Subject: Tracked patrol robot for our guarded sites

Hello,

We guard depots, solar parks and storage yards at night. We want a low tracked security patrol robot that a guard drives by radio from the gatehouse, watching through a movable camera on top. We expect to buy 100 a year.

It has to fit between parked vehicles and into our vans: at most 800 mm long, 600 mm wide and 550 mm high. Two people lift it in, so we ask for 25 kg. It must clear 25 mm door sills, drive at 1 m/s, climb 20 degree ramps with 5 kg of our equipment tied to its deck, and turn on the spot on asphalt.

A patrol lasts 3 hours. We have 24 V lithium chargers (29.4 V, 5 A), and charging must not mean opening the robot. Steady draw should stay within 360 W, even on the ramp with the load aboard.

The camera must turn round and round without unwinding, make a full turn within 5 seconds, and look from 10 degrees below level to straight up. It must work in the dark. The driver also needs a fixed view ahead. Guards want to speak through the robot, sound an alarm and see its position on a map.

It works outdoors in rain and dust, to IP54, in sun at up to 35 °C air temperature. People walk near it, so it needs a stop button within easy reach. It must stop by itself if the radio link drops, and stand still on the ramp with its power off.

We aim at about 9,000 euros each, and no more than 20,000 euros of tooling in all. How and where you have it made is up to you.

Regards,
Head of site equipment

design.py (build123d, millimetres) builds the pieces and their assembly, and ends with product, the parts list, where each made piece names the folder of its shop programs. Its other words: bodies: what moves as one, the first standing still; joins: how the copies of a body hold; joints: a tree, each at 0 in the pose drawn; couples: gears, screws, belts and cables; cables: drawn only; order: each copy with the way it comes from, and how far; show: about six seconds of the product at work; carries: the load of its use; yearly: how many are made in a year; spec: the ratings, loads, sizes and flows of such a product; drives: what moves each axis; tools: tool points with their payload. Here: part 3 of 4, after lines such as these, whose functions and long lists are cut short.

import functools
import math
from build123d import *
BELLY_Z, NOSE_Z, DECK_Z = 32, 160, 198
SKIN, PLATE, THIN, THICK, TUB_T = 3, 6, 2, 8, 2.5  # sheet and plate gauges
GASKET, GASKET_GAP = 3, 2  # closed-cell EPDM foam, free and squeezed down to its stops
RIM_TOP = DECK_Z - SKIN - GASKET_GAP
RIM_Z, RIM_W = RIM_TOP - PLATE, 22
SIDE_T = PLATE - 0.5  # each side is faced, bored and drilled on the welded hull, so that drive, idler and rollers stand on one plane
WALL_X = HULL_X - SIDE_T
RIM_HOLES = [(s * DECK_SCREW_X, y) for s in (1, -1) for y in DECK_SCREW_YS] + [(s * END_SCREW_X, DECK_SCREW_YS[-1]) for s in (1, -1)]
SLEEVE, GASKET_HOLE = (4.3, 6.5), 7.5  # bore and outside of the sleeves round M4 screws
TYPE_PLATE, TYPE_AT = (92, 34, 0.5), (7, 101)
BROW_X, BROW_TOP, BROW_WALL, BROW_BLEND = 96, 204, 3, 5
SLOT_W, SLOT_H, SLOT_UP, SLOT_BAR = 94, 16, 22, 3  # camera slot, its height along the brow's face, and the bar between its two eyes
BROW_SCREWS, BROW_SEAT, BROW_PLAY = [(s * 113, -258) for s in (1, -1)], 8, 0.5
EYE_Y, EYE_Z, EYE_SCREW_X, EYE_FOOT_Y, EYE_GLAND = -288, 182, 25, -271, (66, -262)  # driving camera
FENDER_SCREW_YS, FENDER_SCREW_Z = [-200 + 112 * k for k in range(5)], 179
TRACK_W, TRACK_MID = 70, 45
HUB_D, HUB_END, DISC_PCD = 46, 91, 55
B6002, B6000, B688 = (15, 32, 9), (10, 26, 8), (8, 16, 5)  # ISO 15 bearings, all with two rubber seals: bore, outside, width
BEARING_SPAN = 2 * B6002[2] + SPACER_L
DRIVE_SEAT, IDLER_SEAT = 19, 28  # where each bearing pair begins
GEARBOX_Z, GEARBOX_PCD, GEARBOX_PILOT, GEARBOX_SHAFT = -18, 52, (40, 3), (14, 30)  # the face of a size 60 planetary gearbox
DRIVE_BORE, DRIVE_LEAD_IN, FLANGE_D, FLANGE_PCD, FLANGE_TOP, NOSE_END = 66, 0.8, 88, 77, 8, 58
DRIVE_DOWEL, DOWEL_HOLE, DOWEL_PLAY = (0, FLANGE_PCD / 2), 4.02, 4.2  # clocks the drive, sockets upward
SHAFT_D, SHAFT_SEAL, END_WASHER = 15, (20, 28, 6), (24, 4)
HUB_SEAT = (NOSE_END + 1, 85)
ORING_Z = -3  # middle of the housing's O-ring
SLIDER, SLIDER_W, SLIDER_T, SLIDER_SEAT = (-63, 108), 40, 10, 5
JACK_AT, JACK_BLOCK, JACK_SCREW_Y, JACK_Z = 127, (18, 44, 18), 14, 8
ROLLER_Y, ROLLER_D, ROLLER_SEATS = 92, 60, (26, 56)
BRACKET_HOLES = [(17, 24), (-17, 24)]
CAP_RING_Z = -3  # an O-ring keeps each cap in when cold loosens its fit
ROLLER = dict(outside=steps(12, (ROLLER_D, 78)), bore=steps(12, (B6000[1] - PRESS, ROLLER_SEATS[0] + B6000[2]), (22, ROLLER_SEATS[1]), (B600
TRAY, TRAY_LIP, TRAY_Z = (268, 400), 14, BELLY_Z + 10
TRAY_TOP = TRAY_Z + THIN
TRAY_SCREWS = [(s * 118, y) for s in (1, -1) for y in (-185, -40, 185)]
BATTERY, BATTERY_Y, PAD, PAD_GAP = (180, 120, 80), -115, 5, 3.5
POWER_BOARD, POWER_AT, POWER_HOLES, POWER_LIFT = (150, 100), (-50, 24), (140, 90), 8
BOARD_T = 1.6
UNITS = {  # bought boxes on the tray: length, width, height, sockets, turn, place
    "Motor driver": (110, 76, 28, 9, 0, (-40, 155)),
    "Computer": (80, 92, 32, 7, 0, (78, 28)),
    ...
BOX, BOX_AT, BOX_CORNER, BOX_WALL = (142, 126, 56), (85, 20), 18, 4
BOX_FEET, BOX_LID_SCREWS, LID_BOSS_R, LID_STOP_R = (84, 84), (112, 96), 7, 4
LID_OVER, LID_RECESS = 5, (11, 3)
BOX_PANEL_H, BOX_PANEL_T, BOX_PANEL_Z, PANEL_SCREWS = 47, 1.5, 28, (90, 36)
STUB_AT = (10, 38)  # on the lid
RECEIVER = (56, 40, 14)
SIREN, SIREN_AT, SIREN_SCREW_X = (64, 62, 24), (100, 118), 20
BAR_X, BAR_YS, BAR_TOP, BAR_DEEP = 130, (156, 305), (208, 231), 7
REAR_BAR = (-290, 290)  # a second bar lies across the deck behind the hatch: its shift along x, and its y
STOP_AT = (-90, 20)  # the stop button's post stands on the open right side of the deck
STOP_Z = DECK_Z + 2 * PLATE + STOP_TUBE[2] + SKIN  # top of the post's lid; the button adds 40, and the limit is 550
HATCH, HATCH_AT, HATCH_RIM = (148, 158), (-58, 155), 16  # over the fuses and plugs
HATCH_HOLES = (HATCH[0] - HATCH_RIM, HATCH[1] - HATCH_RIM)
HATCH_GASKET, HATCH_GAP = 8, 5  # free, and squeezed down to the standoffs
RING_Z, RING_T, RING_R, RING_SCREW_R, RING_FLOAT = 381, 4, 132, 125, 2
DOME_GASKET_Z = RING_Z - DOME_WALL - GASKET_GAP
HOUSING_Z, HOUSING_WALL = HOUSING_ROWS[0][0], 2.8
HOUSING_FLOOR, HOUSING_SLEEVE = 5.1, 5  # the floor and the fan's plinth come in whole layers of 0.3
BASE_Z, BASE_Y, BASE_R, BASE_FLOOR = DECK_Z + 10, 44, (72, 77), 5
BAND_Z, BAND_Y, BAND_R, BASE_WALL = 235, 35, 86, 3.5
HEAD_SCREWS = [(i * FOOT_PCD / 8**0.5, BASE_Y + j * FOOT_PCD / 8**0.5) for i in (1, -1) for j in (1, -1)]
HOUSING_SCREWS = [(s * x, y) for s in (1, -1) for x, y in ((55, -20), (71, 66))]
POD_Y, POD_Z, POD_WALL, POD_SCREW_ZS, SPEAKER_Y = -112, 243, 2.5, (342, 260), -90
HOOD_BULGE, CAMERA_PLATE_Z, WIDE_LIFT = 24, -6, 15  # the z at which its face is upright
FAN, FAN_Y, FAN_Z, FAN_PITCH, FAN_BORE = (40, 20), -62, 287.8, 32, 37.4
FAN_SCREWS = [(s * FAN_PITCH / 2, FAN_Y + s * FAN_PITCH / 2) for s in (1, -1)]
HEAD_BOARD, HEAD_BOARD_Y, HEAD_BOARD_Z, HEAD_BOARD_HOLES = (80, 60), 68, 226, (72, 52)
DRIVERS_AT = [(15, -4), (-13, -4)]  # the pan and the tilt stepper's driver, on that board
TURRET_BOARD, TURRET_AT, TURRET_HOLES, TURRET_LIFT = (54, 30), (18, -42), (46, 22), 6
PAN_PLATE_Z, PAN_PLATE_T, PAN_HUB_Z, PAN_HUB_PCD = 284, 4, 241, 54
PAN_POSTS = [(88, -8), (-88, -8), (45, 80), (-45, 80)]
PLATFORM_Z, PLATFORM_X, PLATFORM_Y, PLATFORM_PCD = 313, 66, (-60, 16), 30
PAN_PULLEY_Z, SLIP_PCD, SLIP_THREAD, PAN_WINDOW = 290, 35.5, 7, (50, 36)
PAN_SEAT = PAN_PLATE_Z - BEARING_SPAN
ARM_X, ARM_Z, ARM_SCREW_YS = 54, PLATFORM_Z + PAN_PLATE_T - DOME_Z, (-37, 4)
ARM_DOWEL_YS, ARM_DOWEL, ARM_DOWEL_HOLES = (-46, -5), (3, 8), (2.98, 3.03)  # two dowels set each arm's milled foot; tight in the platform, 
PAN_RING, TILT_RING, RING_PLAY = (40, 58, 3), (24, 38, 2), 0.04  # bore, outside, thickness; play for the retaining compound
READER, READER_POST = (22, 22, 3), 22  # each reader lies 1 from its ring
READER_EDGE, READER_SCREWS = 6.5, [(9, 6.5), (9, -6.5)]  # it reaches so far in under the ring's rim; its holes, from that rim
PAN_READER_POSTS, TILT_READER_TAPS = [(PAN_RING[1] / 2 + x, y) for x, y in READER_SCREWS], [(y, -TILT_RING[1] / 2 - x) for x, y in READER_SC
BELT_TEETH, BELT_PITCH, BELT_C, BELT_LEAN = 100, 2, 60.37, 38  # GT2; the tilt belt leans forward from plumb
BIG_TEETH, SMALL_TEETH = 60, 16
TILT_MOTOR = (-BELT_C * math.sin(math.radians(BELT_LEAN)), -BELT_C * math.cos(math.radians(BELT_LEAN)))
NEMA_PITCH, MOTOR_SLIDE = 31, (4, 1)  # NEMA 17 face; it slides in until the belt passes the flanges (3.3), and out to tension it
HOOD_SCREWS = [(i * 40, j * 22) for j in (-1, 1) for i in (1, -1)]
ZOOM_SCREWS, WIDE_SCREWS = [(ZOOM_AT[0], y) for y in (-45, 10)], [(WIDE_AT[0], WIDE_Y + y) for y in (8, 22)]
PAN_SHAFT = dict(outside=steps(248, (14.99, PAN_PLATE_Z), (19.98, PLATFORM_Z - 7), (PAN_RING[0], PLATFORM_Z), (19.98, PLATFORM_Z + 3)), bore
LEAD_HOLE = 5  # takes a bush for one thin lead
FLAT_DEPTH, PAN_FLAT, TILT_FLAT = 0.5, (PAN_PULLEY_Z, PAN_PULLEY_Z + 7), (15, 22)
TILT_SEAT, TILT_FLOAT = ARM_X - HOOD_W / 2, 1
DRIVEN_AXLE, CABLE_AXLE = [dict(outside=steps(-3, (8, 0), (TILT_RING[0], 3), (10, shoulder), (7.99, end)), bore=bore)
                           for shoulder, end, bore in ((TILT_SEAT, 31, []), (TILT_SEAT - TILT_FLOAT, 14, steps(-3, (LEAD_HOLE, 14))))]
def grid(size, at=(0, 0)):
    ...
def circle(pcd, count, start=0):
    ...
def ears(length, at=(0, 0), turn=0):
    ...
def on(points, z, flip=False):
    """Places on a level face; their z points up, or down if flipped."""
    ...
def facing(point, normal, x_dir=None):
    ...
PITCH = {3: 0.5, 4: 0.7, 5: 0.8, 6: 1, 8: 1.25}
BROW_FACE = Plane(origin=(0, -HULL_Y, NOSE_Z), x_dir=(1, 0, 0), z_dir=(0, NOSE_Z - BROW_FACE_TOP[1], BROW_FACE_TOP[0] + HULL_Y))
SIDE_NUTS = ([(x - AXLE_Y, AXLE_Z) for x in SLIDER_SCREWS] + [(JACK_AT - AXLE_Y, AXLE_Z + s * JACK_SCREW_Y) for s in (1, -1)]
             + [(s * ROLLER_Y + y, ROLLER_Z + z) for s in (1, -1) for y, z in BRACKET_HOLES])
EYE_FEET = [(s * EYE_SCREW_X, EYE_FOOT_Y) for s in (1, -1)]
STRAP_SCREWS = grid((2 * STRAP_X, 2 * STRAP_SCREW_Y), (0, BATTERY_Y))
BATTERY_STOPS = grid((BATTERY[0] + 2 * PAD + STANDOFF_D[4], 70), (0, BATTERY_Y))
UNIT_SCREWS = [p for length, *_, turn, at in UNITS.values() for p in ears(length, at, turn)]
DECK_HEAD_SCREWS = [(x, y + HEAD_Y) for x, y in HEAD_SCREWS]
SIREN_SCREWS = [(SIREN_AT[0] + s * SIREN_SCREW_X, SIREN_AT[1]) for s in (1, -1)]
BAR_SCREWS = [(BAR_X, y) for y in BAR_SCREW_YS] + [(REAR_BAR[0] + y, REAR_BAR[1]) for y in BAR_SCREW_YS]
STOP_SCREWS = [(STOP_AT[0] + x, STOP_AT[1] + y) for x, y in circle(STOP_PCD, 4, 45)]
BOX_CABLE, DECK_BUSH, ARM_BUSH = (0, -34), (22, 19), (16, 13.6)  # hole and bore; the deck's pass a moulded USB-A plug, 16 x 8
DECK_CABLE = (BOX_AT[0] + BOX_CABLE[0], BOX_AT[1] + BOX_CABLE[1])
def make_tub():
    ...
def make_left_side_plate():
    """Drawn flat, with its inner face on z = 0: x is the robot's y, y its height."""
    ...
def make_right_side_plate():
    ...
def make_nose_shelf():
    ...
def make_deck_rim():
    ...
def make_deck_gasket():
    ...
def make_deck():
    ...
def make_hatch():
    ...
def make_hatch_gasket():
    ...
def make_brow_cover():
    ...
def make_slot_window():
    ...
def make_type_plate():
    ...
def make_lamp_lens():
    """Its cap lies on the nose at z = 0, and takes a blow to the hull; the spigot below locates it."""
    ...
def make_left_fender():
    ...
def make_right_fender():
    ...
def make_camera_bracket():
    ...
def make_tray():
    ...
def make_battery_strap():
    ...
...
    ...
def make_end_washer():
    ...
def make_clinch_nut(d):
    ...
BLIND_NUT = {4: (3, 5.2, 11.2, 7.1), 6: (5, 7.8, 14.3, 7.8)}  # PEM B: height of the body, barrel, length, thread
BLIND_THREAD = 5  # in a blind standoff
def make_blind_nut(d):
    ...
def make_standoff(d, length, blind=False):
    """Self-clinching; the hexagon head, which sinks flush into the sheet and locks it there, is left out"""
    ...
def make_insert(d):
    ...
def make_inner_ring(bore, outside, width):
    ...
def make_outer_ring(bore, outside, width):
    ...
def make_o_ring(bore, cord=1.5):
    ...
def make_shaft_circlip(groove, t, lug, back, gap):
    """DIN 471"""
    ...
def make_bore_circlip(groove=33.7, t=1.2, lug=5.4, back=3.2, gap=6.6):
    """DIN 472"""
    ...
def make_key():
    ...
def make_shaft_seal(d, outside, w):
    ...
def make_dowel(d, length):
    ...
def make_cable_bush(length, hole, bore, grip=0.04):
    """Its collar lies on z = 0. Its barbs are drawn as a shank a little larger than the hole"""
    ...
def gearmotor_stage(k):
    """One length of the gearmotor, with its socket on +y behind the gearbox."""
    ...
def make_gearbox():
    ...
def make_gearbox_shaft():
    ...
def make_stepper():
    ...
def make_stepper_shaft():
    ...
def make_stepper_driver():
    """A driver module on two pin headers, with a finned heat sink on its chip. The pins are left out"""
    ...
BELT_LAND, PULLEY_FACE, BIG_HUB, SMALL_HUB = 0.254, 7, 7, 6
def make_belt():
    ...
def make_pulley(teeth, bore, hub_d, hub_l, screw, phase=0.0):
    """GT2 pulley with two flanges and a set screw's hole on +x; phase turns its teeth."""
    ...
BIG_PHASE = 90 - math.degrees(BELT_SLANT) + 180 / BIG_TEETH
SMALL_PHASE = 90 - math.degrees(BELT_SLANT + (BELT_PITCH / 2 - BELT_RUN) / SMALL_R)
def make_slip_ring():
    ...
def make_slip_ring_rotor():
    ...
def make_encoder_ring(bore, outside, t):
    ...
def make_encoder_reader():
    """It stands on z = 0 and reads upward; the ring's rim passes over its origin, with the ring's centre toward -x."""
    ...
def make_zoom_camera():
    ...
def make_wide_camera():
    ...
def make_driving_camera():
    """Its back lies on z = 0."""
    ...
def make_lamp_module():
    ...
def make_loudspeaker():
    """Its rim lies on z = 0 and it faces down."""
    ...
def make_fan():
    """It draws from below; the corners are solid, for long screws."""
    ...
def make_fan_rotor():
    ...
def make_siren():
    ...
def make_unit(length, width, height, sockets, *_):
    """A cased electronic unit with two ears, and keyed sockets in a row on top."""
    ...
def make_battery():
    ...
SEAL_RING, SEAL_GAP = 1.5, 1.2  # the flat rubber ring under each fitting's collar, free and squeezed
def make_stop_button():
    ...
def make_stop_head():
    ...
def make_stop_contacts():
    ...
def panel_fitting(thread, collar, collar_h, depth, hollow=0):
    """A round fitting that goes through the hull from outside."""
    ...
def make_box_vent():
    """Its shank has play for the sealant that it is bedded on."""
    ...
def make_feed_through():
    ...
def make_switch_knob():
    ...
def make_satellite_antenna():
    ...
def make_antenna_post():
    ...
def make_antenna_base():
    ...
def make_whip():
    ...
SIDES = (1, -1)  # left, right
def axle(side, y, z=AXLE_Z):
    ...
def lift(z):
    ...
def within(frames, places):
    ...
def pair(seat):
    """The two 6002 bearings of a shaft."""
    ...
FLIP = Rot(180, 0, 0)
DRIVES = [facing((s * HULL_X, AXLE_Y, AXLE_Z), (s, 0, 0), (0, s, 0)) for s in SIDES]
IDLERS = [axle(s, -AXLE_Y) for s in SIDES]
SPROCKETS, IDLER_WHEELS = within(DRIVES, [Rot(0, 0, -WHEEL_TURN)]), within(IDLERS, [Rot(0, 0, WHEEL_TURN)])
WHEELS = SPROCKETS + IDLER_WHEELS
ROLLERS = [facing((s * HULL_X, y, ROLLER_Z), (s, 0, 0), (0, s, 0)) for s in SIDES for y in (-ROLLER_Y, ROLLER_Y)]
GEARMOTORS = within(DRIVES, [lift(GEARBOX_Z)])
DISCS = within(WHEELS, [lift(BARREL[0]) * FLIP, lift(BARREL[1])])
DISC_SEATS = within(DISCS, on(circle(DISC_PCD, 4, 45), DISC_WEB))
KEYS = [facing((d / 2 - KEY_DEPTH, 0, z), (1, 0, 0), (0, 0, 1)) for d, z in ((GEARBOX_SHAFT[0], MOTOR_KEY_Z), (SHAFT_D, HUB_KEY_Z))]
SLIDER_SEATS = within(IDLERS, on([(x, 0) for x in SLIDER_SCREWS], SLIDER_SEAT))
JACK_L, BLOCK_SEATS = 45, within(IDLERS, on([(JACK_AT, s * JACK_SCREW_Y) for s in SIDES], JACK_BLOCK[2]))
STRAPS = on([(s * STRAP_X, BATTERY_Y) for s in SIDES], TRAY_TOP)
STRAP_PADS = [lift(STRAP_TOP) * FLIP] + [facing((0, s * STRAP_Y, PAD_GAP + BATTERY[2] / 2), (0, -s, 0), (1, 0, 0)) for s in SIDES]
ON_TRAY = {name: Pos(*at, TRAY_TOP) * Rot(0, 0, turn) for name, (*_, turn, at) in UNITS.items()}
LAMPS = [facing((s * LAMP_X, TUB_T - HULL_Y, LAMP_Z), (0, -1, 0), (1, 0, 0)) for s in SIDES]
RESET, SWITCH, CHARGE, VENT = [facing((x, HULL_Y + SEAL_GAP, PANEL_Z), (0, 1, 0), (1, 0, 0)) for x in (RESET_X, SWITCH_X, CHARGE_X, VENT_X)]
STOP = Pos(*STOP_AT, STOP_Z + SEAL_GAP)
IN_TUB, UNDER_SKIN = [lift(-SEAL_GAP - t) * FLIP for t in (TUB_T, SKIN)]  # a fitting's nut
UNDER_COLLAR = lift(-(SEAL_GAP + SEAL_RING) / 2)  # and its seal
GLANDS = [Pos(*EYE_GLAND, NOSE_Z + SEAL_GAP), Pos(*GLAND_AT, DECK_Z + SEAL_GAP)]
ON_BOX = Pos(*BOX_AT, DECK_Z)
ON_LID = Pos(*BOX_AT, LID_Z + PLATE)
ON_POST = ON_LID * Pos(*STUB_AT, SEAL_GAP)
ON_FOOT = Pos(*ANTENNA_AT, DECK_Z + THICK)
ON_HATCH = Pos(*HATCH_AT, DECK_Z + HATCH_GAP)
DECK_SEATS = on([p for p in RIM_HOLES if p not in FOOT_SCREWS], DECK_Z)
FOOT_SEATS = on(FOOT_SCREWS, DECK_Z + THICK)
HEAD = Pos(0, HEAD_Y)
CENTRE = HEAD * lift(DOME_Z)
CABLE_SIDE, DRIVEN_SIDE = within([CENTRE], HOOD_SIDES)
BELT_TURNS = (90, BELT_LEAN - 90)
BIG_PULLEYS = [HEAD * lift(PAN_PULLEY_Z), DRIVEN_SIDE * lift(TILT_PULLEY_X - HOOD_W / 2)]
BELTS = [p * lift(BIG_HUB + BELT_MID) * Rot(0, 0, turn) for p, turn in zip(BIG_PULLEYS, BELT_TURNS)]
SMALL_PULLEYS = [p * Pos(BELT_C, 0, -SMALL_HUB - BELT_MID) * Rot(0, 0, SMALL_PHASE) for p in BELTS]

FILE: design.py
STEPPERS = [HEAD * Pos(0, BELT_C, PAN_PLATE_Z), DRIVEN_SIDE * Pos(-TILT_MOTOR[0], TILT_MOTOR[1], TILT_SEAT)]
STEPPER_SHAFTS = [p * Rot(0, 0, turn + SMALL_PHASE) for p, turn in zip(STEPPERS, BELT_TURNS)]
STEPPER_SEATS = [within([p], on(grid((NEMA_PITCH, NEMA_PITCH)), t)) for p, t in zip(STEPPERS, (PAN_PLATE_T, THICK))]
READERS = [HEAD * Pos(PAN_RING[1] / 2, 0, PAN_PLATE_Z + READER_POST), CENTRE * facing((-ARM_X, 0, -TILT_RING[1] / 2), (1, 0, 0), (0, 0, -1))]
HEAD_BOARD_SCREWS = grid(HEAD_BOARD_HOLES, (0, HEAD_BOARD_Y))
ON_FAN = HEAD * Pos(0, FAN_Y, FAN_Z)
TURRET_Z, TURRET_SCREWS = PLATFORM_Z + PAN_PLATE_T + TURRET_LIFT, grid(TURRET_HOLES, TURRET_AT)
POWER_Z = TRAY_TOP + POWER_LIFT
SQUEEZE = (GASKET_GAP - GASKET) / 2  # gaskets are drawn at their free thickness
SPEAKER_BUSH = facing((SPEAKER_HOLE[0], BAND_Y - math.sqrt(BAND_R**2 - (SPEAKER_HOLE[0] - 3.75) ** 2), SPEAKER_HOLE[1]), (0, -1, 0))

if __name__ == "__main__":
    cap, button, sunk_screw, set_screw = [functools.partial(make_screw, kind) for kind in ("cap", "button", "sunk", "set")]
    washer_cap, washer_button = [functools.partial(make_washer_screw, kind) for kind in ("cap", "button")]
    made = functools.cache(lambda make, *sizes: make(*sizes))
    copies = lambda places, piece: [place * piece for place in places]
    assembly = Compound(children=[
        Pos() * make_tub(),  # Tub-1
        facing((WALL_X, 0, 0), (1, 0, 0), (0, 1, 0)) * make_left_side_plate(),  # Left side plate-1
        facing((-WALL_X, 0, 0), (-1, 0, 0), (0, -1, 0)) * make_right_side_plate(),  # Right side plate-1
        Pos() * make_nose_shelf(),  # Nose shelf-1
        lift(RIM_Z) * make_deck_rim(),  # Deck rim-1
        *copies([facing((s * WALL_X, y, z), (-s, 0, 0)) for s in SIDES for y, z in SIDE_NUTS], made(make_blind_nut, 6)),  # Side nut
        *copies(on(BROW_SCREWS + EYE_FEET, NOSE_Z - SKIN, flip=True), make_blind_nut(4)),  # Shelf nut
        *copies(on(TRAY_SCREWS, BELLY_Z), make_standoff(4, TRAY_Z - BELLY_Z, blind=True)),  # Floor standoff
        *copies(on(RIM_HOLES, RIM_Z), make_standoff(4, PLATE + GASKET_GAP, blind=True)),  # Rim standoff
        *copies(within(LAMPS, [lift(TUB_T)]), make_lamp_lens()),  # Lamp lens
        *copies(within(LAMPS, [FLIP]), make_lamp_module()),  # Lamp module
        axle(1, *TYPE_AT) * make_type_plate(),  # Type plate-1
        Pos(*STOP_AT, DECK_Z + PLATE) * make_stop_post(),  # Stop post-1
        *copies(on([STOP_AT], DECK_Z) + on([STOP_AT], STOP_Z - SKIN - PLATE), make_stop_post_flange()),  # Stop post flange
        Pos(*STOP_AT, STOP_Z - SKIN) * make_stop_post_lid(),  # Stop post lid-1
        *copies(on(STOP_SCREWS, DECK_Z - SKIN, flip=True) + on(STOP_SCREWS, STOP_Z), button(4, 8)),  # Stop post screw
        STOP * make_stop_button(),  # Stop button-1
        STOP * make_stop_head(),  # Stop head-1
        STOP * make_stop_contacts(),  # Stop contacts-1
        SWITCH * panel_fitting(22, 30, 6, 40, 8),  # Main switch-1
        SWITCH * lift(6) * make_switch_knob(),  # Switch knob-1
        RESET * panel_fitting(22, 29, 3, 22),  # Reset button-1
        *copies([STOP * UNDER_SKIN, SWITCH * IN_TUB, RESET * IN_TUB], make_nut(22, 27, 5)),  # Panel nut
        CHARGE * panel_fitting(16, 20, 5, 18, 13.2),  # Charge socket-1
        CHARGE * IN_TUB * make_nut(16, 19, 2.5),  # Socket nut-1
        VENT * panel_fitting(12, 17, 6, 12),  # Vent-1
        *copies([VENT * IN_TUB] + within(GLANDS, [UNDER_SKIN]), make_nut(12, 15, 2.8)),  # Gland nut
        *copies(within([STOP, SWITCH, RESET], [UNDER_COLLAR]), flat_ring(22, 29, SEAL_RING)),  # Panel seal
        CHARGE * UNDER_COLLAR * flat_ring(16, 20, SEAL_RING),  # Socket seal-1
        *copies(within([VENT, *GLANDS], [UNDER_COLLAR]), flat_ring(12, 16, SEAL_RING)),  # Gland seal
        *copies(GEARMOTORS, make_gearbox()),  # Gearbox
        *copies(GEARMOTORS, gearmotor_stage(1)),  # Track motor
        *copies(GEARMOTORS, gearmotor_stage(2)),  # Brake
        *copies(GEARMOTORS, gearmotor_stage(3)),  # Encoder
        *copies(within(SPROCKETS, [lift(GEARBOX_Z)]), make_gearbox_shaft()),  # Gearbox shaft
        *copies(within(DRIVES, on(circle(GEARBOX_PCD, 4, 45), FLANGE_TOP)), sunk_screw(5, 35)),  # Gearbox screw
        *copies(within(DRIVES, [lift(ORING_Z)]), make_o_ring(63.5)),  # Housing O-ring
        *copies(within(DRIVES, on([DRIVE_DOWEL], -SIDE_T)), make_dowel(4, 12)),  # Drive dowel
        *copies(DRIVES, make_bearing_housing()),  # Bearing housing
        *copies(within(DRIVES, on(circle(FLANGE_PCD, 6), FLANGE_TOP)), sunk_screw(4, 16)),  # Flange screw
        *copies(SPROCKETS, make_drive_shaft()),  # Drive shaft
        *copies(within(SPROCKETS, KEYS), make_key()),  # Key
        *copies(within(DRIVES, pair(DRIVE_SEAT)) + within(IDLERS, pair(IDLER_SEAT)) + within([HEAD], pair(PAN_SEAT)), make_inner_ring(*B6002)),  # Bearing inner ring
        *copies(within(DRIVES, pair(DRIVE_SEAT)) + within(IDLERS, pair(IDLER_SEAT)) + within([HEAD], pair(PAN_SEAT)), make_outer_ring(*B6002)),  # Bearing outer ring
        *copies(within(within(DRIVES, [lift(DRIVE_SEAT)]) + within(IDLERS, [lift(IDLER_SEAT)]) + [HEAD * lift(PAN_SEAT)], [lift(B6002[2])]), make_bearing_spacer()),  # Bearing spacer
        *copies(within(IDLERS, [lift(IDLER_SEAT + BEARING_SPAN)]) + [HEAD * lift(PAN_SEAT - 1)], make_shaft_circlip(14.3, 1, 3.6, 2.2, 3.3)),  # Shaft circlip

        *copies(within(DRIVES, [lift(DRIVE_SEAT - 1.2)]) + within(IDLERS, [lift(IDLER_SEAT + BEARING_SPAN)]) + [HEAD * lift(PAN_PLATE_Z)], make_bore_circlip()),  # Bore circlip
        *copies(within(DRIVES, [lift(NOSE_END) * FLIP]), make_shaft_seal(*SHAFT_SEAL)),  # Shaft seal
        *copies(SPROCKETS, make_seal_sleeve()),  # Seal sleeve
        *copies(SPROCKETS, make_drive_hub()),  # Drive hub
        *copies(within(SPROCKETS, [lift(HUB_SEAT[1])]), make_end_washer()),  # End washer
        *copies(within(SPROCKETS, [lift(HUB_SEAT[1] + END_WASHER[1])]), sunk_screw(6, 16)),  # End screw
        *copies(IDLER_WHEELS, make_idler_hub()),  # Idler hub
        *copies(DISCS, make_wheel_disc()),  # Wheel disc
        *copies(DISC_SEATS, washer_cap(4, 12)),  # Disc screw
        *copies(within(WHEELS, [lift(HUB_END)]), make_hub_cap()),  # Hub cap
        *copies(within(WHEELS, [lift(HUB_END + CAP_RING_Z)]), make_o_ring(29.5)),  # Hub O-ring
        *copies(IDLERS, make_idler_slider()),  # Idler slider
        *copies(IDLERS, make_idler_axle()),  # Idler axle
        *copies(within(IDLERS, [FLIP]), sunk_screw(8, 20)),  # Idler axle screw
        *copies(SLIDER_SEATS, washer_button(6, 18)),  # Slider screw
        *copies(within(IDLERS, [Pos(JACK_AT, 0)]), make_jack_block()),  # Jack block
        *copies(BLOCK_SEATS, washer_cap(6, 30)),  # Block screw
        *copies(within(IDLERS, [facing((SLIDER[1] + JACK_L, 0, JACK_Z), (1, 0, 0), (0, 1, 0))]), make_hexagon_bolt(6, JACK_L, 10, 4)),  # Jack screw
        *copies(within(IDLERS, [facing((JACK_AT + JACK_BLOCK[0] / 2, 0, JACK_Z), (1, 0, 0), (0, 1, 0))]), make_nut(6, 10, 5.2)),  # Jack nut
        *copies(ROLLERS, make_roller_bracket()),  # Roller bracket
        *copies(within(ROLLERS, on(BRACKET_HOLES, THICK)), sunk_screw(6, 20)),  # Bracket screw
        *copies(ROLLERS, make_roller_axle()),  # Roller axle
        *copies(within(ROLLERS, [FLIP]), sunk_screw(8, 16)),  # Roller axle screw
        *copies(ROLLERS, make_roller()),  # Roller
        *copies(within(ROLLERS, [lift(z) for z in ROLLER_SEATS]), make_inner_ring(*B6000)),  # Roller inner ring
        *copies(within(ROLLERS, [lift(z) for z in ROLLER_SEATS]), make_outer_ring(*B6000)),  # Roller outer ring
        *copies(within(ROLLERS, [lift(ROLLER_SEATS[1] + B6000[2] + 0.1)]), make_shaft_circlip(9.6, 1, 3.3, 1.8, 2.4)),  # Roller circlip
        *copies(within(ROLLERS, [lift(ROLLER["outside"][0][2])]), make_roller_cap()),  # Roller cap
        *copies(within(ROLLERS, [lift(ROLLER["outside"][0][2] + CAP_RING_Z)]), make_o_ring(23.5)),  # Roller O-ring
        *copies([axle(s, 0) * lift(TRACK_MID) for s in SIDES], make_track()),  # Track
        *copies([axle(s, 0) * lift(TRACK_MID) for s in SIDES], make_track_cord()),  # Track cord
        Pos() * make_left_fender(),  # Left fender-1
        Pos() * make_right_fender(),  # Right fender-1
        *copies([axle(s, y, FENDER_SCREW_Z) * lift(THIN) for s in SIDES for y in FENDER_SCREW_YS], button(4, 8)),  # Fender screw
        Pos() * make_tray(),  # Tray-1
        *copies(on(TRAY_SCREWS, TRAY_TOP), button(4, 6)),  # Tray screw
        *copies(on(STRAP_SCREWS, TRAY_Z, flip=True), made(make_clinch_nut, 4)),  # Strap nut
        *copies(on(UNIT_SCREWS, TRAY_Z, flip=True), make_clinch_nut(3)),  # Unit nut
        *copies(on(grid(POWER_HOLES, POWER_AT), TRAY_Z) + within([HEAD], on(TURRET_SCREWS, PLATFORM_Z)), make_standoff(3, POWER_LIFT + THIN)),  # Board standoff
        *copies(on(BATTERY_STOPS, TRAY_Z), make_standoff(4, 20)),  # Battery stop
        Pos(*POWER_AT, POWER_Z) * make_power_board(),  # Power board-1
        *copies(on(grid(POWER_HOLES, POWER_AT), POWER_Z + BOARD_T) + within([HEAD], on(HEAD_BOARD_SCREWS, HEAD_BOARD_Z + BOARD_T) + on(TURRET_SCREWS, TURRET_Z + BOARD_T)), button(3, 6)),  # Board screw
        ON_TRAY["Motor driver"] * make_unit(*UNITS["Motor driver"]),  # Motor driver-1
        ON_TRAY["Computer"] * make_unit(*UNITS["Computer"]),  # Computer-1
        ON_TRAY["Ethernet switch"] * make_unit(*UNITS["Ethernet switch"]),  # Ethernet switch-1
        ON_TRAY["Radio"] * make_unit(*UNITS["Radio"]),  # Radio-1
        ON_TRAY["Contactor"] * make_unit(*UNITS["Contactor"]),  # Contactor-1
        ON_TRAY["Fuse holder"] * make_unit(*UNITS["Fuse holder"]),  # Fuse holder-1
        ON_TRAY["Safety relay"] * make_unit(*UNITS["Safety relay"]),  # Safety relay-1
        *copies(on(UNIT_SCREWS, TRAY_TOP + THIN), button(3, 6)),  # Unit screw
        Pos(0, BATTERY_Y, TRAY_TOP) * make_battery_pad(),  # Battery pad-1
        Pos(0, BATTERY_Y, TRAY_TOP + PAD_GAP) * make_battery(),  # Battery-1
        *copies([facing((s * BATTERY[0] / 2, BATTERY_Y, TRAY_TOP + PAD_GAP + 3 + BUFFER[1] / 2), (s, 0, 0), (0, 1, 0)) for s in SIDES], make_battery_buffer()),  # Battery buffer
        *copies(STRAPS, make_battery_strap()),  # Battery strap
        *copies(within(STRAPS, STRAP_PADS), make_strap_pad()),  # Strap pad
        *copies(on(STRAP_SCREWS, TRAY_TOP + THIN), button(4, 6)),  # Strap screw
        Pos() * make_camera_bracket(),  # Camera bracket-1
        facing((0, EYE_Y, EYE_Z), (0, -1, 0), (1, 0, 0)) * make_driving_camera(),  # Driving camera-1
        *copies([facing((x, EYE_Y + THIN, EYE_Z), (0, 1, 0)) for x, _ in EYE_FEET], button(3, 6)),  # Driving camera screw
        *copies(on(EYE_FEET, NOSE_Z + THIN), button(4, 10)),  # Camera bracket screw
        Pos() * make_brow_cover(),  # Brow cover-1
        Location(BROW_FACE) * Pos(0, SLOT_UP, -BROW_WALL - THIN) * make_slot_window(),  # Slot window-1
        *copies(on(BROW_SCREWS, NOSE_Z), flat_ring(*SLEEVE, BROW_SEAT)),  # Brow sleeve
        *copies(on(BROW_SCREWS, NOSE_Z + BROW_SEAT), washer_button(4, 16)),  # Brow screw
        lift(RIM_TOP + SQUEEZE) * make_deck_gasket(),  # Deck gasket-1
        lift(DECK_Z - SKIN) * make_deck(),  # Deck-1
        *copies(DECK_SEATS, washer_button(4, 8)),  # Deck screw
        *copies(on(grid(HATCH_HOLES, HATCH_AT), DECK_Z - SKIN), make_standoff(4, SKIN + HATCH_GAP, blind=True)),  # Hatch standoff
        ON_HATCH * lift(-(HATCH_GAP + HATCH_GASKET) / 2) * make_hatch_gasket(),  # Hatch gasket-1
        ON_HATCH * make_hatch(),  # Hatch-1
        *copies(within([ON_HATCH], on(grid(HATCH_HOLES), THIN)), button(4, 6)),  # Hatch screw
        *copies(on([DECK_CABLE, SIREN_AT, STOP_AT], DECK_Z - SKIN, flip=True), make_cable_bush(SKIN, *DECK_BUSH)),  # Deck bush
        ON_BOX * make_sensor_box(),  # Sensor box-1
        *copies(within([ON_BOX], BOX_FRONTS), make_front_panel()),  # Front panel
        *copies(within([ON_BOX], BOX_SIDES), make_side_panel()),  # Side panel
        *copies(within([ON_BOX], PANEL_SEATS), made(make_insert, 3)),  # Panel insert
        *copies(within([ON_BOX], within(PANEL_SEATS, [lift(BOX_PANEL_T)])), button(3, 6)),  # Panel screw
        ON_BOX * BOX_CORNER_FACE * make_box_vent(),  # Box vent-1
        *copies(within([ON_BOX], on(grid(BOX_LID_SCREWS), BOX[2] + GASKET_GAP) + on(grid(BOX_FEET), 0, flip=True)), made(make_insert, 4)),  # Box insert
        *copies(within([ON_BOX], on(ears(RECEIVER[0]), BOX_BOSS_H)), made(make_insert, 3)),  # Receiver insert
        ON_BOX * lift(BOX_BOSS_H) * make_unit(*RECEIVER, 2),  # Receiver-1
        *copies(within([ON_BOX], on(ears(RECEIVER[0]), BOX_BOSS_H + THIN)), button(3, 6)),  # Receiver screw
        ON_BOX * lift(BOX[2] + SQUEEZE) * make_box_gasket(),  # Box gasket-1
        ON_LID * lift(-PLATE) * make_box_lid(),  # Box lid-1
        *copies(within([ON_LID], on(grid(BOX_LID_SCREWS), -LID_RECESS[1])), washer_button(4, 10)),  # Lid screw
        ON_POST * UNDER_COLLAR * flat_ring(8, 12, SEAL_RING),  # Post seal-1
        ON_POST * make_antenna_post(),  # Antenna post-1
        ON_POST * lift(11) * make_satellite_antenna(),  # Satellite antenna-1
        ON_LID * Pos(*STUB_AT, -PLATE) * FLIP * make_nut(8, 13, 4),  # Post nut-1
        Pos(*SIREN_AT, DECK_Z) * make_siren(),  # Siren-1
        *copies([Pos(BAR_X - THICK / 2, 0, DECK_Z) * Location(Plane.YZ), Pos(REAR_BAR[0], REAR_BAR[1] + THICK / 2, DECK_Z) * Location(Plane.XZ)], make_deck_bar()),  # Deck bar
        *copies(on(grid(BOX_FEET, BOX_AT), DECK_Z - SKIN, flip=True), button(4, 8)),  # Box screw
        *copies(on(SIREN_SCREWS + BAR_SCREWS, DECK_Z - SKIN, flip=True), button(4, 10)),  # Fitting screw
        GLANDS[0] * make_feed_through(),  # Camera feed-through-1
        GLANDS[1] * make_feed_through(),  # Antenna feed-through-1
        ON_FOOT * lift(-THICK) * make_antenna_foot(),  # Antenna foot-1
        *copies(FOOT_SEATS, washer_button(4, 16)),  # Foot screw
        ON_FOOT * make_antenna_base(),  # Antenna base-1
        ON_FOOT * make_whip(),  # Whip-1
        ON_FOOT * lift(-THICK) * FLIP * sunk_screw(6, 16),  # Antenna screw-1
        HEAD * lift(DECK_Z) * make_head_spacer(),  # Head spacer-1
        HEAD * Pos(0, BASE_Y, DECK_Z) * make_head_seal(),  # Head seal-1
        HEAD * make_head_base(),  # Head base-1
        HEAD * Pos(0, BAND_Y, HOUSING_Z - GASKET_GAP) * make_base_gasket(),  # Base gasket-1
        HEAD * SPEAKER_BUSH * make_cable_bush(6, LEAD_HOLE, 2.1, 0.35),  # Speaker bush-1
        *copies(within([HEAD], on(HEAD_SCREWS, BASE_Z, flip=True)), made(make_insert, 6)),  # Base insert
        *copies(on(DECK_HEAD_SCREWS, DECK_Z - SKIN, flip=True), washer_cap(6, 25)),  # Base screw
        *copies(within([HEAD], on(HOUSING_SCREWS, HOUSING_Z) + on(PAN_POSTS, PAN_PLATE_Z)), made(make_insert, 4)),  # Large head insert
        *copies(within([HEAD], on(HEAD_BOARD_SCREWS, HEAD_BOARD_Z) + POD_SCREWS[::-1] + on(circle(2 * RING_SCREW_R, 6), RING_Z) + on(FAN_SCREWS, FAN_Z)), made(make_insert, 3)),  # Small head insert
        HEAD * Pos(0, HEAD_BOARD_Y, HEAD_BOARD_Z) * make_pan_tilt_board(),  # Pan-tilt board-1
        *copies(within([HEAD * Pos(0, HEAD_BOARD_Y, HEAD_BOARD_Z)], on(DRIVERS_AT, BOARD_T)), make_stepper_driver()),  # Stepper driver
        HEAD * make_head_housing(),  # Head housing-1
        HEAD * make_head_collar(),  # Head collar-1
        *copies(within([HEAD], on(HOUSING_SCREWS, HOUSING_Z)), flat_ring(*SLEEVE, HOUSING_SLEEVE)),  # Housing sleeve
        *copies(within([HEAD], on(HOUSING_SCREWS, HOUSING_Z + HOUSING_FLOOR) + on(PAN_POSTS, PAN_PLATE_Z + PAN_PLATE_T)), washer_button(4, 10)),  # Housing screw
        *copies(within([HEAD], MATS), make_filter_mat()),  # Filter mat
        ON_FAN * make_fan(),  # Fan-1
        ON_FAN * make_fan_rotor(),  # Fan rotor-1
        *copies(within([HEAD], on(FAN_SCREWS, FAN_Z + FAN[1])), button(3, 25)),  # Fan screw
        HEAD * make_front_pod(),  # Front pod-1
        HEAD * Pos(0, SPEAKER_Y, POD_Z + 0.5 + POD_WALL) * make_loudspeaker(),  # Loudspeaker-1
        *copies(within([HEAD], within(POD_SCREWS, [lift(POD_SEAT)])), button(3, 8)),  # Pod screw
        HEAD * lift(PAN_PLATE_Z) * make_pan_plate(),  # Pan plate-1
        HEAD * make_pan_hub(),  # Pan hub-1
        *copies(within([HEAD], on(circle(PAN_HUB_PCD, 4, 45), PAN_PLATE_Z + PAN_PLATE_T)), button(4, 10)),  # Pan hub screw
        HEAD * make_pan_shaft(),  # Pan shaft-1
        HEAD * lift(PLATFORM_Z + 3) * make_cable_bush(6, PAN_SHAFT["bore"][0][0], 6),  # Pan bush-1
        HEAD * lift(PAN_HUB_Z) * make_slip_ring(),  # Slip ring-1
        HEAD * lift(PAN_HUB_Z) * make_slip_ring_rotor(),  # Slip ring rotor-1
        *copies(within([HEAD], on(circle(SLIP_PCD, 3), PAN_HUB_Z - 2.5, flip=True)), button(3, 8)),  # Slip ring screw
        *copies(STEPPERS, make_stepper()),  # Stepper
        *copies(STEPPER_SHAFTS, make_stepper_shaft()),  # Stepper shaft
        *copies(STEPPER_SEATS[0], washer_cap(3, 8)),  # Pan motor screw
        *copies(STEPPER_SEATS[1], washer_cap(3, 12)),  # Tilt motor screw
        *copies(SMALL_PULLEYS, make_pulley(SMALL_TEETH, 5, 13, SMALL_HUB, 3)),  # Motor pulley
        *copies(within(SMALL_PULLEYS, [facing((6, 0, SMALL_HUB / 2), (1, 0, 0))]), set_screw(3, 4)),  # Small set screw
        BIG_PULLEYS[0] * make_pulley(BIG_TEETH, 20, 30, BIG_HUB, 4, BIG_PHASE + BELT_TURNS[0]),  # Pan pulley-1
        BIG_PULLEYS[1] * make_pulley(BIG_TEETH, 8, 20, BIG_HUB, 4, BIG_PHASE + BELT_TURNS[1]),  # Tilt pulley-1
        *copies([p * facing((r - FLAT_DEPTH + 5, 0, BIG_HUB / 2), (1, 0, 0)) for p, r in zip(BIG_PULLEYS, (10, 4))], set_screw(4, 5)),  # Large set screw
        *copies(BELTS, make_belt()),  # Belt
        *copies(within([HEAD], on(PAN_READER_POSTS, PAN_PLATE_Z)), make_standoff(3, READER_POST)),  # Reader post
        *copies(READERS, make_encoder_reader()),  # Encoder reader
        *copies(within(READERS, on(READER_SCREWS, READER[2])), button(3, 8)),  # Reader screw
        HEAD * lift(PLATFORM_Z - PAN_RING[2]) * make_encoder_ring(*PAN_RING),  # Pan encoder ring-1
        DRIVEN_SIDE * make_encoder_ring(*TILT_RING),  # Tilt encoder ring-1
        HEAD * lift(PLATFORM_Z) * make_pan_platform(),  # Pan platform-1
        HEAD * Pos(*TURRET_AT, TURRET_Z) * make_turret_board(),  # Turret board-1
        *copies(within([HEAD], on(circle(PLATFORM_PCD, 4, 45), PLATFORM_Z + PAN_PLATE_T)), button(4, 10)),  # Platform screw
        CENTRE * Location(Plane.YZ.offset(ARM_X)) * make_stop_arm(),  # Stop arm-1
        CENTRE * Location(Plane.YZ.offset(-ARM_X - THICK)) * make_motor_arm(),  # Motor arm-1
        CENTRE * facing((ARM_X + THICK, *TILT_MOTOR), (1, 0, 0)) * make_cable_bush(THICK, *ARM_BUSH),  # Arm bush-1
        *copies(within([HEAD], on(ARM_SCREWS, PLATFORM_Z, flip=True)), button(4, 10)),  # Arm screw
        *copies(within([HEAD], on(ARM_DOWELS, PLATFORM_Z)), make_dowel(*ARM_DOWEL)),  # Arm dowel
        *copies(within([CENTRE * Location(Plane.YZ.offset(ARM_X))], on(STOP_PINS, -10)), make_dowel(3, 16)),  # Stop pin
        *copies(within([CABLE_SIDE, DRIVEN_SIDE], [lift(TILT_SEAT)]), make_inner_ring(*B688)),  # Tilt inner ring
        *copies(within([CABLE_SIDE, DRIVEN_SIDE], [lift(TILT_SEAT)]), make_outer_ring(*B688)),  # Tilt outer ring
        CABLE_SIDE * make_cable_axle(),  # Cable axle-1
        CABLE_SIDE * lift(CABLE_AXLE["outside"][-1][2]) * make_cable_bush(18, LEAD_HOLE, 4),  # Axle bush-1
        DRIVEN_SIDE * make_driven_axle(),  # Driven axle-1
        DRIVEN_SIDE * lift(TILT_SEAT + B688[2]) * make_tilt_spacer(),  # Tilt spacer-1
        *copies(within([CENTRE], within(AXLE_SCREWS, [lift(3)])), button(3, 8)),  # Tilt axle screw
        CENTRE * make_camera_hood(),  # Camera hood-1
        *copies(within([CENTRE], AXLE_SCREWS + on(HOOD_SCREWS, HOOD_FLOOR, flip=True)), made(make_insert, 3)),  # Hood insert
        CENTRE * lift(CAMERA_PLATE_Z) * make_camera_plate(),  # Camera plate-1
        CENTRE * make_zoom_camera(),  # Zoom camera-1
        CENTRE * make_wide_camera(),  # Wide camera-1
        *copies(within([CENTRE], on(ZOOM_SCREWS + HOOD_SCREWS, CAMERA_PLATE_Z, flip=True)), sunk_screw(3, 8)),  # Camera screw
        *copies(within([CENTRE], on(WIDE_SCREWS, HOOD_FLOOR)), flat_ring(3.2, 6, WIDE_LIFT)),  # Wide camera spacer
        *copies(within([CENTRE], on(WIDE_SCREWS, CAMERA_PLATE_Z, flip=True)), sunk_screw(3, 22)),  # Wide camera screw
        HEAD * lift(DOME_GASKET_Z + SQUEEZE) * make_dome_gasket(),  # Dome gasket-1
        CENTRE * make_dome(),  # Dome-1
        HEAD * lift(RING_Z) * make_dome_ring(),  # Dome ring-1
        *copies(within([HEAD], on(circle(2 * RING_SCREW_R, 6), RING_Z + RING_T)), washer_button(3, 10)),  # Ring screw
    ])


# ---------------------------------------------------------------- the product
def ids(piece, count=1, batch=0, skip=0):
    """Names of count copies of a piece: the batch-th lot of that size, after skip others."""
    return [f"{piece}-{skip + batch * count + k + 1}" for k in range(count)]


def one(*pieces, batch=0):
    return [f"{piece}-{batch + 1}" for piece in pieces]


def own(material, finish, *names):
    return {name: {"folder": name.lower().replace(" ", "_").replace("-", "_"), "material": material, "finish": finish} for name in names}


def stock(standard, *names, finish="stainless steel", **more):
    return {name: {"bought": standard, "finish": finish, **more} for name in names}


def unit(name, material, finish, grams, threads=None, **more):
    return {"bought": name, "material": material, "finish": finish, "grams": grams, **({"threads": threads} if threads else {}), **more}


def thread(d, places, depth, male=False, pitch=None):
    return [{"male": male, "d": d, "pitch": pitch or PITCH[d], "from": xyz(p), "to": xyz(p * lift(-depth))} for p in places]


def xyz(place):
    return [round(v, 3) + 0.0 for v in place.position]


def pulley_thread(d, bore, hub_d, hub_l):
    return thread(d, [facing((hub_d / 2, 0, hub_l / 2), (1, 0, 0))], (hub_d - bore) / 2)


def blind_nut(d, grams):
    return unit(f"blind self-clinching nut M{d}, closed end", "stainless steel 304", "stainless steel", grams, thread(d, [lift(-0.9) * FLIP], BLIND_NUT[d][-1]))


def blind_standoff(length, grams):
    return unit(f"self-clinching standoff M4 x {length}, blind", "stainless steel 304", "stainless steel", grams, thread(4, [lift(length)], BLIND_THREAD))


def washer_screw(head, d, length, grams, finish="stainless steel", washer="plain washer"):
    return unit(f"{head} screw M{d} x {length} with captive {washer}, ISO 10644", "stainless steel 304", finish, grams, thread(d, [Pos()], length - WASHER[d][1], True))


def sleeve(length, grams):
    return unit(f"spacer sleeve {SLEEVE[0]} x {SLEEVE[1]} x {length}", "stainless steel 303", "stainless steel", grams)


def seal_ring(bore, outside, grams):
    return unit(f"flat sealing ring {bore} x {outside} x {SEAL_RING}", "rubber EPDM", "black rubber", grams)


def panel_thread(d, pitch):
    return thread(d, [Pos()], 12, True, pitch)


def nut_thread(d, pitch, height):
    return thread(d, [lift(height)], height, False, pitch)


SHEET, BAR, STAINLESS = "aluminium 5052-H32", "aluminium 6061-T6", "stainless steel 303"
TAN, SHADE, BLACK, DARK = "#a8987c paint", "#4a4538 paint", "black anodised", "#2b2b2a plastic"
GEARMOTOR_NAME = "brushless planetary gear motor 60 mm, 24 V, 150 W, 25:1 gearbox rated 30 N m, 143 rpm, 10 N m, with 12 V 0.5 N m spring brake and encoder"
STEPPER_NAME = "hybrid stepper motor NEMA 17, 34 long, 1.8 deg, 1 A a phase, 3.6 ohm, 0.26 N m, with plug socket"
STOP_NAME, SWITCH_NAME = "emergency stop button 22 mm, 30 mm head, twist release, 2 NC", "rotary main switch 22 mm, on-off, 32 V DC 30 A"
SLIP_NAME, WHIP_NAME, GNSS_NAME = "capsule slip ring 22 mm, 12 ways, 2 A, for 100 Mbit Ethernet", "whip antenna 2.4 GHz, 5 dBi, with M6 base and lead", "GNSS helix antenna on an M8 post"
FAN_NAME = "axial fan 40 x 40 x 20, 12 V 1.2 W, 15 m3/h, IP55, with lead and plug"
ZINC, BUTTON, CAP = "zinc steel", "button head", "socket cap"

PIECES = {
    **own(SHEET, TAN, "Tub", "Nose shelf", "Deck rim", "Deck", "Hatch", "Left fender", "Right fender"),
    **own(SHEET, SHADE, "Left side plate"),
    **own(SHEET, "aluminium", "Tray", "Battery strap", "Camera bracket", "Type plate"),
    **own(SHEET, "#6a6960 paint", "Front panel", "Side panel"),
    **own(SHEET, "#96948a paint", "Box lid"),
    **own(BAR, BLACK, "Drive hub", "Idler hub", "Bearing housing", "Idler slider", "Jack block", "Roller", "Roller bracket", "Deck bar", "Antenna foot", "Motor arm", "Stop arm", "Pan platform", "Camera plate"),
    **own(BAR, "#77756d anodised", "Dome ring"),
    **own(BAR, SHADE, "Stop post", "Stop post flange"),
    **own(SHEET, "yellow paint", "Stop post lid"),
    **own(BAR, "aluminium", "Bearing spacer", "Head spacer", "Pan plate", "Pan hub", "Pan shaft", "Cable axle", "Driven axle"),
    **own(STAINLESS, "stainless steel", "Drive shaft", "Seal sleeve", "Idler axle", "Roller axle"),
    **own("ASA", TAN, "Brow cover"),
    **own("ASA", "#8a877f paint", "Head housing", "Head collar"),
    **own("ASA", "#2b2b2a paint", "Head base"),
    **own("ASA", DARK, "Front pod", "Sensor box"),
    **own("ASA", "#454a50 plastic", "Camera hood"),
    **own("acetal (POM)", DARK, "Hub cap", "Roller cap"),
    **own("PA6-GF30", DARK, "Wheel disc"),
    **own("acrylic", "#30302e plastic", "Slot window"),
    **own("PC", "#30302e plastic", "Lamp lens"),  # a black grade that passes infrared
    **own("rubber NR", "black rubber", "Track"),
    **own("foam", "black rubber", "Deck gasket", "Hatch gasket", "Box gasket", "Dome gasket", "Base gasket", "Head seal", "Battery pad", "Battery buffer", "Strap pad"),  # closed-cell EPDM, self-adhesive
    **own("foam", "black rubber", "Filter mat"),  # open-cell polyurethane
    **own("FR4", "green plastic", "Power board", "Pan-tilt board", "Turret board"),
    **own(SHEET, SHADE, "Right side plate"),
    **own(BAR, "aluminium", "Tilt spacer"),

    **stock("CLINCH M4", "Strap nut"), **stock("CLINCH M3", "Unit nut"),
    **stock("STANDOFF M3x10", "Board standoff"), **stock("STANDOFF M3x22", "Reader post"), **stock("STANDOFF M4x20", "Battery stop"),
    **stock("INSERT M4x6", "Box insert", "Large head insert", finish="brass"),
    **stock("INSERT M3x5", "Receiver insert", "Panel insert", "Small head insert", "Hood insert", finish="brass"),
    **stock("INSERT M6x12", "Base insert", finish="brass"),
    **stock("ISO4017 M6x45", "Jack screw"),
    **stock("ISO7380 M3x6", "Board screw", "Unit screw", "Driving camera screw", "Receiver screw", "Panel screw"),
    **stock("ISO7380 M3x8", "Pod screw", "Slip ring screw", "Tilt axle screw", "Reader screw"), **stock("ISO7380 M3x25", "Fan screw"),
    **stock("ISO7380 M4x6", "Tray screw", "Strap screw", "Hatch screw"), **stock("ISO7380 M4x8", "Fender screw", "Box screw", "Stop post screw"),
    **stock("ISO7380 M4x10", "Fitting screw", "Pan hub screw", "Platform screw", "Arm screw", "Camera bracket screw"),
    **stock("ISO10642 M3x8", "Camera screw"), **stock("ISO10642 M3x22", "Wide camera screw"),
    **stock("ISO10642 M4x16", "Flange screw"), **stock("ISO10642 M5x35", "Gearbox screw"), **stock("ISO10642 M6x16", "Antenna screw", "End screw"),
    **stock("ISO10642 M6x20", "Bracket screw"), **stock("ISO10642 M8x16", "Roller axle screw"), **stock("ISO10642 M8x20", "Idler axle screw"),
    **stock("ISO4026 M3x4", "Small set screw"), **stock("ISO4026 M4x5", "Large set screw"), **stock("ISO2338 3x8", "Arm dowel"), **stock("ISO2338 3x16", "Stop pin"), **stock("ISO2338 4x12", "Drive dowel"),
    **stock("ISO4032 M6", "Jack nut"), **stock("ISO4035 M8", "Post nut"),
    **stock("BEARING 6002", "Bearing inner ring", "Bearing outer ring"), **stock("BEARING 6000", "Roller inner ring", "Roller outer ring"),
    **stock("BEARING 688", "Tilt inner ring", "Tilt outer ring"),
    **stock("ORING 63.5x1.5", "Housing O-ring", finish="black rubber"),
    **stock("ORING 29.5x1.5", "Hub O-ring", finish="black rubber"), **stock("ORING 23.5x1.5", "Roller O-ring", finish="black rubber"),
    "Pan motor screw": washer_screw(CAP, 3, 8, 1), "Tilt motor screw": washer_screw(CAP, 3, 12, 1.2), "Disc screw": washer_screw(CAP, 4, 12, 2.4, "black stainless steel"),
    "Block screw": washer_screw(CAP, 6, 30, 10), "Base screw": washer_screw(CAP, 6, 25, 9, washer="bonded sealing washer"),
    "Ring screw": washer_screw(BUTTON, 3, 10, 0.8), "Deck screw": washer_screw(BUTTON, 4, 8, 1.5), "Slider screw": washer_screw(BUTTON, 6, 18, 6),
    **dict.fromkeys(("Housing screw", "Lid screw"), washer_screw(BUTTON, 4, 10, 1.7)), **dict.fromkeys(("Brow screw", "Foot screw"), washer_screw(BUTTON, 4, 16, 2.2)),
    "Housing sleeve": sleeve(HOUSING_SLEEVE, 0.7), "Brow sleeve": sleeve(BROW_SEAT, 1.2),
    "Wide camera spacer": unit(f"aluminium round spacer M3 x {WIDE_LIFT}, plain, outside 6", "aluminium", "aluminium", 0.82),
    "Side nut": blind_nut(6, 5), "Shelf nut": blind_nut(4, 1.8),
    "Floor standoff": blind_standoff(10, 2.6), "Rim standoff": blind_standoff(8, 2), "Hatch standoff": blind_standoff(8, 2),
    "Track cord": unit("endless polyester cord ply 1520 x 64 x 1, dipped for rubber, with cured spacer strips", "fabric", "black rubber", 125),
    "End washer": unit("shaft end washer 24 x 4, countersunk for M6", "stainless steel 303", "stainless steel", 12),
    "Key": unit("parallel key DIN6885 A 5 x 5 x 22, steel C45", "steel C45", "steel", 4.1),
    "Shaft circlip": unit("shaft circlip DIN 471 15 x 1, groove 14.3 x 1.1", "spring steel", "blackened spring steel", 0.7, flexible=True),
    "Roller circlip": unit("shaft circlip DIN 471 10 x 1, groove 9.6 x 1.1", "spring steel", "blackened spring steel", 0.4, flexible=True),
    "Bore circlip": unit("bore circlip DIN 472 32 x 1.2, groove 33.7 x 1.3", "spring steel", "blackened spring steel", 2.3, flexible=True),
    "Shaft seal": unit("rotary shaft seal 20 x 28 x 6, type A, nbr", "rubber", "black rubber", 4),
    "Deck bush": unit("nylon cable bush for a 22 mm hole, bore 19, 3 long", "PA6", "black plastic", 0.6),
    "Arm bush": unit("nylon cable bush for a 16 mm hole, 8 long", "PA6", "black plastic", 0.7),
    "Axle bush": unit("nylon cable bush for a 5 mm hole, bore 4, 18 long", "PA6", "black plastic", 0.2),
    "Pan bush": unit("nylon cable bush for an 8 mm hole, bore 6, 6 long", "PA6", "black plastic", 0.2),
    "Speaker bush": unit("rubber sealing sleeve for a 5 mm hole and a 2 mm lead", "rubber EPDM", "black rubber", 0.2),
    "Gearbox": unit(GEARMOTOR_NAME, "steel", "steel", 750, thread(5, on(circle(GEARBOX_PCD, 4, 45), 0), 10)),
    "Track motor": unit(GEARMOTOR_NAME, "steel and copper", "black paint", 720),
    "Brake": unit(GEARMOTOR_NAME, "steel", ZINC, 250),
    "Encoder": unit(GEARMOTOR_NAME, "PA6", "black plastic", 20),
    "Gearbox shaft": unit(GEARMOTOR_NAME, "steel C45", "steel", 47),
    "Stepper": unit(STEPPER_NAME, "laminated steel", "black paint", 216, thread(3, on(grid((NEMA_PITCH, NEMA_PITCH)), 0), 4.5)),
    "Stepper shaft": unit(STEPPER_NAME, STAINLESS, "ground steel", 4),
    "Stepper driver": unit("A4988 driver module, four-layer, 35 V 2 A, with a bonded aluminium heat sink 9 x 9 x 12", "FR4 and aluminium", "black paint", 3),
    "Motor pulley": unit("timing pulley GT2, 16 teeth, 6 mm belt, bore 5", "aluminium 6061", "aluminium", 3.3, pulley_thread(3, 5, 13, SMALL_HUB)),
    "Pan pulley": unit("timing pulley GT2, 60 teeth, 6 mm belt, bore 20", "aluminium 6061", "aluminium", 27, pulley_thread(4, 20, 30, BIG_HUB)),
    "Tilt pulley": unit("timing pulley GT2, 60 teeth, 6 mm belt, bore 8", "aluminium 6061", BLACK, 31, pulley_thread(4, 8, 20, BIG_HUB)),
    "Belt": unit("timing belt round-tooth 2 mm, 6 wide, endless, 200 long, 100 teeth", "rubber", "black rubber", 1.5, flexible=True),
    "Slip ring": unit(SLIP_NAME, "ABS", "black plastic", 18),
    "Slip ring rotor": unit(SLIP_NAME, "ABS", "black plastic", 3),
    "Encoder reader": unit("absolute magnetic encoder reader, 14 bit, PWM output, 5 V 0.1 W, gap 0.5 to 1.5, potted, with lead and JST PH plug (1 output, 2 ground, 3 supply)", "PC", "black plastic", 3),
    "Pan encoder ring": unit("absolute magnetic encoder ring 40 x 58 x 3, on a steel carrier", "stainless steel 430", "black magnetic face on steel", 26),
    "Tilt encoder ring": unit("absolute magnetic encoder ring 24 x 38 x 2, on a steel carrier", "stainless steel 430", "black magnetic face on steel", 8),
    "Fan": unit(FAN_NAME, "PBT", "black plastic", 16), "Fan rotor": unit(FAN_NAME, "PBT", "black plastic", 10),
    "Dome": unit("optical CCTV dome 216 mm with flange, injection-moulded polycarbonate 2.4 thick, hard-coated against scratches and UV", "PC", "clear", 245),
    "Zoom camera": unit("zoom block camera 20x with two-channel Ethernet encoder, second video input and 5 V outlet, 12 V 6 W", "aluminium and glass", "#16181c paint", 250, thread(3, on(ZOOM_SCREWS, HOOD_FLOOR, flip=True), 6)),
    "Wide camera": unit("low-light wide-angle camera module, composite video, 5 V 0.5 W", "aluminium", "#101010 paint", 25, thread(3, on(WIDE_SCREWS, WIDE_FLOOR, flip=True), 6)),
    "Driving camera": unit("stereo driving camera, IP65, USB, 5 V 2 W", "aluminium", "black paint", 60, thread(3, on([(x, 0) for x, _ in EYE_FEET], 0, flip=True), 6)),
    "Lamp module": unit("potted infrared LED module 12 V 3 W, self-adhesive", "aluminium", "aluminium", 45),
    "Loudspeaker": unit("waterproof mylar loudspeaker 36 mm, 8 ohm, 2 W", "steel", "black paint", 8),
    "Siren": unit("piezo siren 12 V 3 W, 110 dB, IP65", "ASA", "#3c3c38 plastic", 90, thread(4, on([(s * SIREN_SCREW_X, 0) for s in SIDES], 0, flip=True), 9)),
    "Battery": unit("lithium-ion battery pack 25.2 V 17 Ah, 428 Wh, 40 A, with protection board and thermistor", "cells in PVC", "blue plastic", 2700),
    "Motor driver": unit("brushless motor driver, 2 channels, 24 V, 20 A peak each, with encoder inputs, separate logic supply and safe torque off", "aluminium", "black paint", 300),
    "Computer": unit("fanless computer 5 V 10 W, with USB, Ethernet, RS-485, line audio and 8 digital lines", "aluminium", "grey paint", 280),
    "Ethernet switch": unit("Ethernet switch, 3 ports, 12 V 1 W", "aluminium", "blue paint", 50),
    "Radio": unit("data radio 2.4 GHz, Ethernet, 12 V 6 W", "aluminium", "aluminium", 90),
    "Contactor": unit("DC contactor 12 V 3 W coil, 40 A, with mirror contact", "PBT", "black plastic", 90),
    "Fuse holder": unit("blade fuse holder, 3 ways, with a 35 A and two 7.5 A fuses, 32 V", "PBT", "yellow plastic", 40),
    "Safety relay": unit("two-channel safety relay 12 V 2 W, with monitored reset and contactor feedback, 2 outputs of 6 A", "PA6", "yellow plastic", 110),
    "Receiver": unit("GNSS receiver with inertial sensor and compass, USB, 5 V 1 W", "aluminium", "red paint", 45),
    "Stop button": unit(STOP_NAME, "PA6", "yellow plastic", 14, panel_thread(22, 1.5)),
    "Stop head": unit(STOP_NAME, "PA6", "red plastic", 9),
    "Stop contacts": unit(STOP_NAME, "PA6", "grey plastic", 28),
    "Reset button": unit("piezo push button 22 mm, IP68, 1 NO, 24 V 0.2 A", "aluminium", "blue anodised", 20, panel_thread(22, 1.5)),
    "Main switch": unit(SWITCH_NAME, "PA6", "black plastic", 40, panel_thread(22, 1.5)),
    "Switch knob": unit(SWITCH_NAME, "PA6", "black plastic", 6),
    "Panel nut": unit("hex lock nut M22x1.5, 27 across flats, 5 high", "PA6", "grey plastic", 2, nut_thread(22, 1.5, 5)),
    "Charge socket": unit("sealed charging socket M16, IP67, 3 recessed female contacts, 60 V, 10 A", "brass, nickel plated", "nickel", 10, panel_thread(16, 1)),
    "Socket nut": unit("hex lock nut M16x1, 19 across flats, 2.5 high", "brass, nickel plated", "nickel", 2, nut_thread(16, 1, 2.5)),
    "Vent": unit("membrane vent plug M12x1.5, IP67", "PA6", "black plastic", 2, panel_thread(12, 1.5)),
    "Box vent": unit("bond-in membrane vent for a 6 mm hole, IP67", "PA6", "light grey plastic", 0.3),
    "Camera feed-through": unit("USB bulkhead coupler M12x1.5, IP67, a keyed socket at each end", "brass, nickel plated", "nickel", 14, panel_thread(12, 1.5)),
    "Antenna feed-through": unit("coaxial bulkhead coupler M12x1.5, IP67, 50 ohm", "brass, nickel plated", "nickel", 14, panel_thread(12, 1.5)),
    "Gland nut": unit("hex lock nut M12x1.5, 15 across flats, 2.8 high", "brass, nickel plated", "nickel", 2, nut_thread(12, 1.5, 2.8)),
    "Panel seal": seal_ring(22, 29, 0.5), "Socket seal": seal_ring(16, 20, 0.2), "Gland seal": seal_ring(12, 16, 0.2), "Post seal": seal_ring(8, 12, 0.1),
    "Antenna base": unit(WHIP_NAME, "aluminium", "#cfcbc0 paint", 55, thread(6, on([(0, 0)], 0, flip=True), 11)),
    "Whip": unit(WHIP_NAME, "stainless steel 304", "#3a3a38 paint", 20),
    "Antenna post": unit(GNSS_NAME, "brass, nickel plated", "nickel", 14, thread(8, [Pos()], 14, True)),
    "Satellite antenna": unit(GNSS_NAME, "ASA", "#3a3a38 plastic", 18),
}

SIDE_NAMES = ("left", "right")
SIDE_PLATES = one("Left side plate", "Right side plate")
ROLLER_NAMES = [f"{side} {end} roller" for side in SIDE_NAMES for end in ("front", "rear")]
PAN_SET = 4  # the 6002 bearing pairs are numbered: two drives, two idlers, pan
FAN_INSERTS = ids("Small head insert", 2, skip=12)


def wheel_parts(k):
    return ids("Wheel disc", 2, k) + ids("Disc screw", 8, k) + one("Hub cap", "Hub O-ring", batch=k)


BODIES = {
    "hull": ["Tub-1"],
    **{f"{side} sprocket": wheel_parts(k) + one("Drive hub", "Drive shaft", "Gearbox shaft", "End washer", "End screw", "Bearing spacer", "Seal sleeve", batch=k) + ids("Key", 2, k) + ids("Bearing inner ring", 2, k)
       for k, side in enumerate(SIDE_NAMES)},
    **{f"{side} idler": wheel_parts(k + 2) + ids("Idler hub", 1, k) + ids("Bore circlip", 1, k + 2) + ids("Bearing outer ring", 2, k + 2) for k, side in enumerate(SIDE_NAMES)},
    **{name: one("Roller", "Roller cap", "Roller O-ring", batch=k) + ids("Roller outer ring", 2, k) for k, name in enumerate(ROLLER_NAMES)},
    "turret": one("Pan shaft", "Pan bush", "Pan pulley", "Large set screw", "Slip ring rotor", "Pan platform", "Pan encoder ring", "Turret board", "Stop arm", "Arm bush", "Motor arm") + one("Stepper", "Belt", "Encoder reader", batch=1)
              + ids("Bearing spacer", 1, PAN_SET) + ["Shaft circlip-3"] + ids("Bearing inner ring", 2, PAN_SET) + ids("Platform screw", 4) + ids("Arm screw", 4) + ids("Stop pin", 2)
              + ids("Tilt outer ring", 2) + ids("Tilt motor screw", 4) + ids("Board standoff", 4, 1) + ids("Board screw", 4, 2) + ids("Reader screw", 2, 1) + ids("Arm dowel", 4),
    "camera": one("Camera hood", "Camera plate", "Zoom camera", "Wide camera", "Cable axle", "Axle bush", "Driven axle", "Tilt encoder ring", "Tilt spacer", "Tilt pulley") + ["Large set screw-2"] + ids("Tilt inner ring", 2)
              + ids("Tilt axle screw", 6) + ids("Hood insert", 10) + ids("Camera screw", 6) + ids("Wide camera spacer", 2) + ids("Wide camera screw", 2),
    **{f"{name} rotor": one("Stepper shaft", "Motor pulley", "Small set screw", batch=k) for k, name in enumerate(("pan", "tilt"))},
    "fan rotor": ["Fan rotor-1"],
    "stop head": ["Stop head-1"],
    "switch knob": ["Switch knob-1"],
}


def each(copies, other, how):
    return [[copy, other, how] for copy in copies]


# Every screw on a shaft, wheel, axle, motor or pulley goes in with medium thread locker.
JOINS = [
    # TIG welds, before the sides and the rim are machined, clinched and coated
    *each(SIDE_PLATES + one("Nose shelf", "Deck rim"), "Tub-1", "weld"), *each(SIDE_PLATES, "Nose shelf-1", "weld"), *each(SIDE_PLATES + ["Nose shelf-1"], "Deck rim-1", "weld"),
    *each(ids("Stop post flange", 2), "Stop post-1", "weld"),
    *each(ids("Rim standoff", len(RIM_HOLES)), "Deck rim-1", "press"), *[join for k in range(2) for join in each(ids("Side nut", 8, k), SIDE_PLATES[k], "press")],
    *each(ids("Shelf nut", 4), "Nose shelf-1", "press"), *each(ids("Floor standoff", 6), "Tub-1", "press"), *each(ids("Hatch standoff", 4), "Deck-1", "press"),
    *each(ids("Strap nut", 4) + ids("Unit nut", len(UNIT_SCREWS)) + ids("Board standoff", 4) + ids("Battery stop", 4), "Tray-1", "press"),
    *each(ids("Reader post", 2), "Pan plate-1", "press"), *each(ids("Board standoff", 4, 1), "Pan platform-1", "press"),
    # thread sealant, where a tapped hole goes through the hull
    *[join for k in range(2) for join in each(ids("Flange screw", 6, k) + ids("Fender screw", 5, k), SIDE_PLATES[k], "glue")],
    *[join for k in range(2) for join in each(ids("Gearbox screw", 4, k), f"Bearing housing-{k + 1}", "glue")],
    *each(ids("Stop post screw", 4), "Stop post flange-1", "glue"),
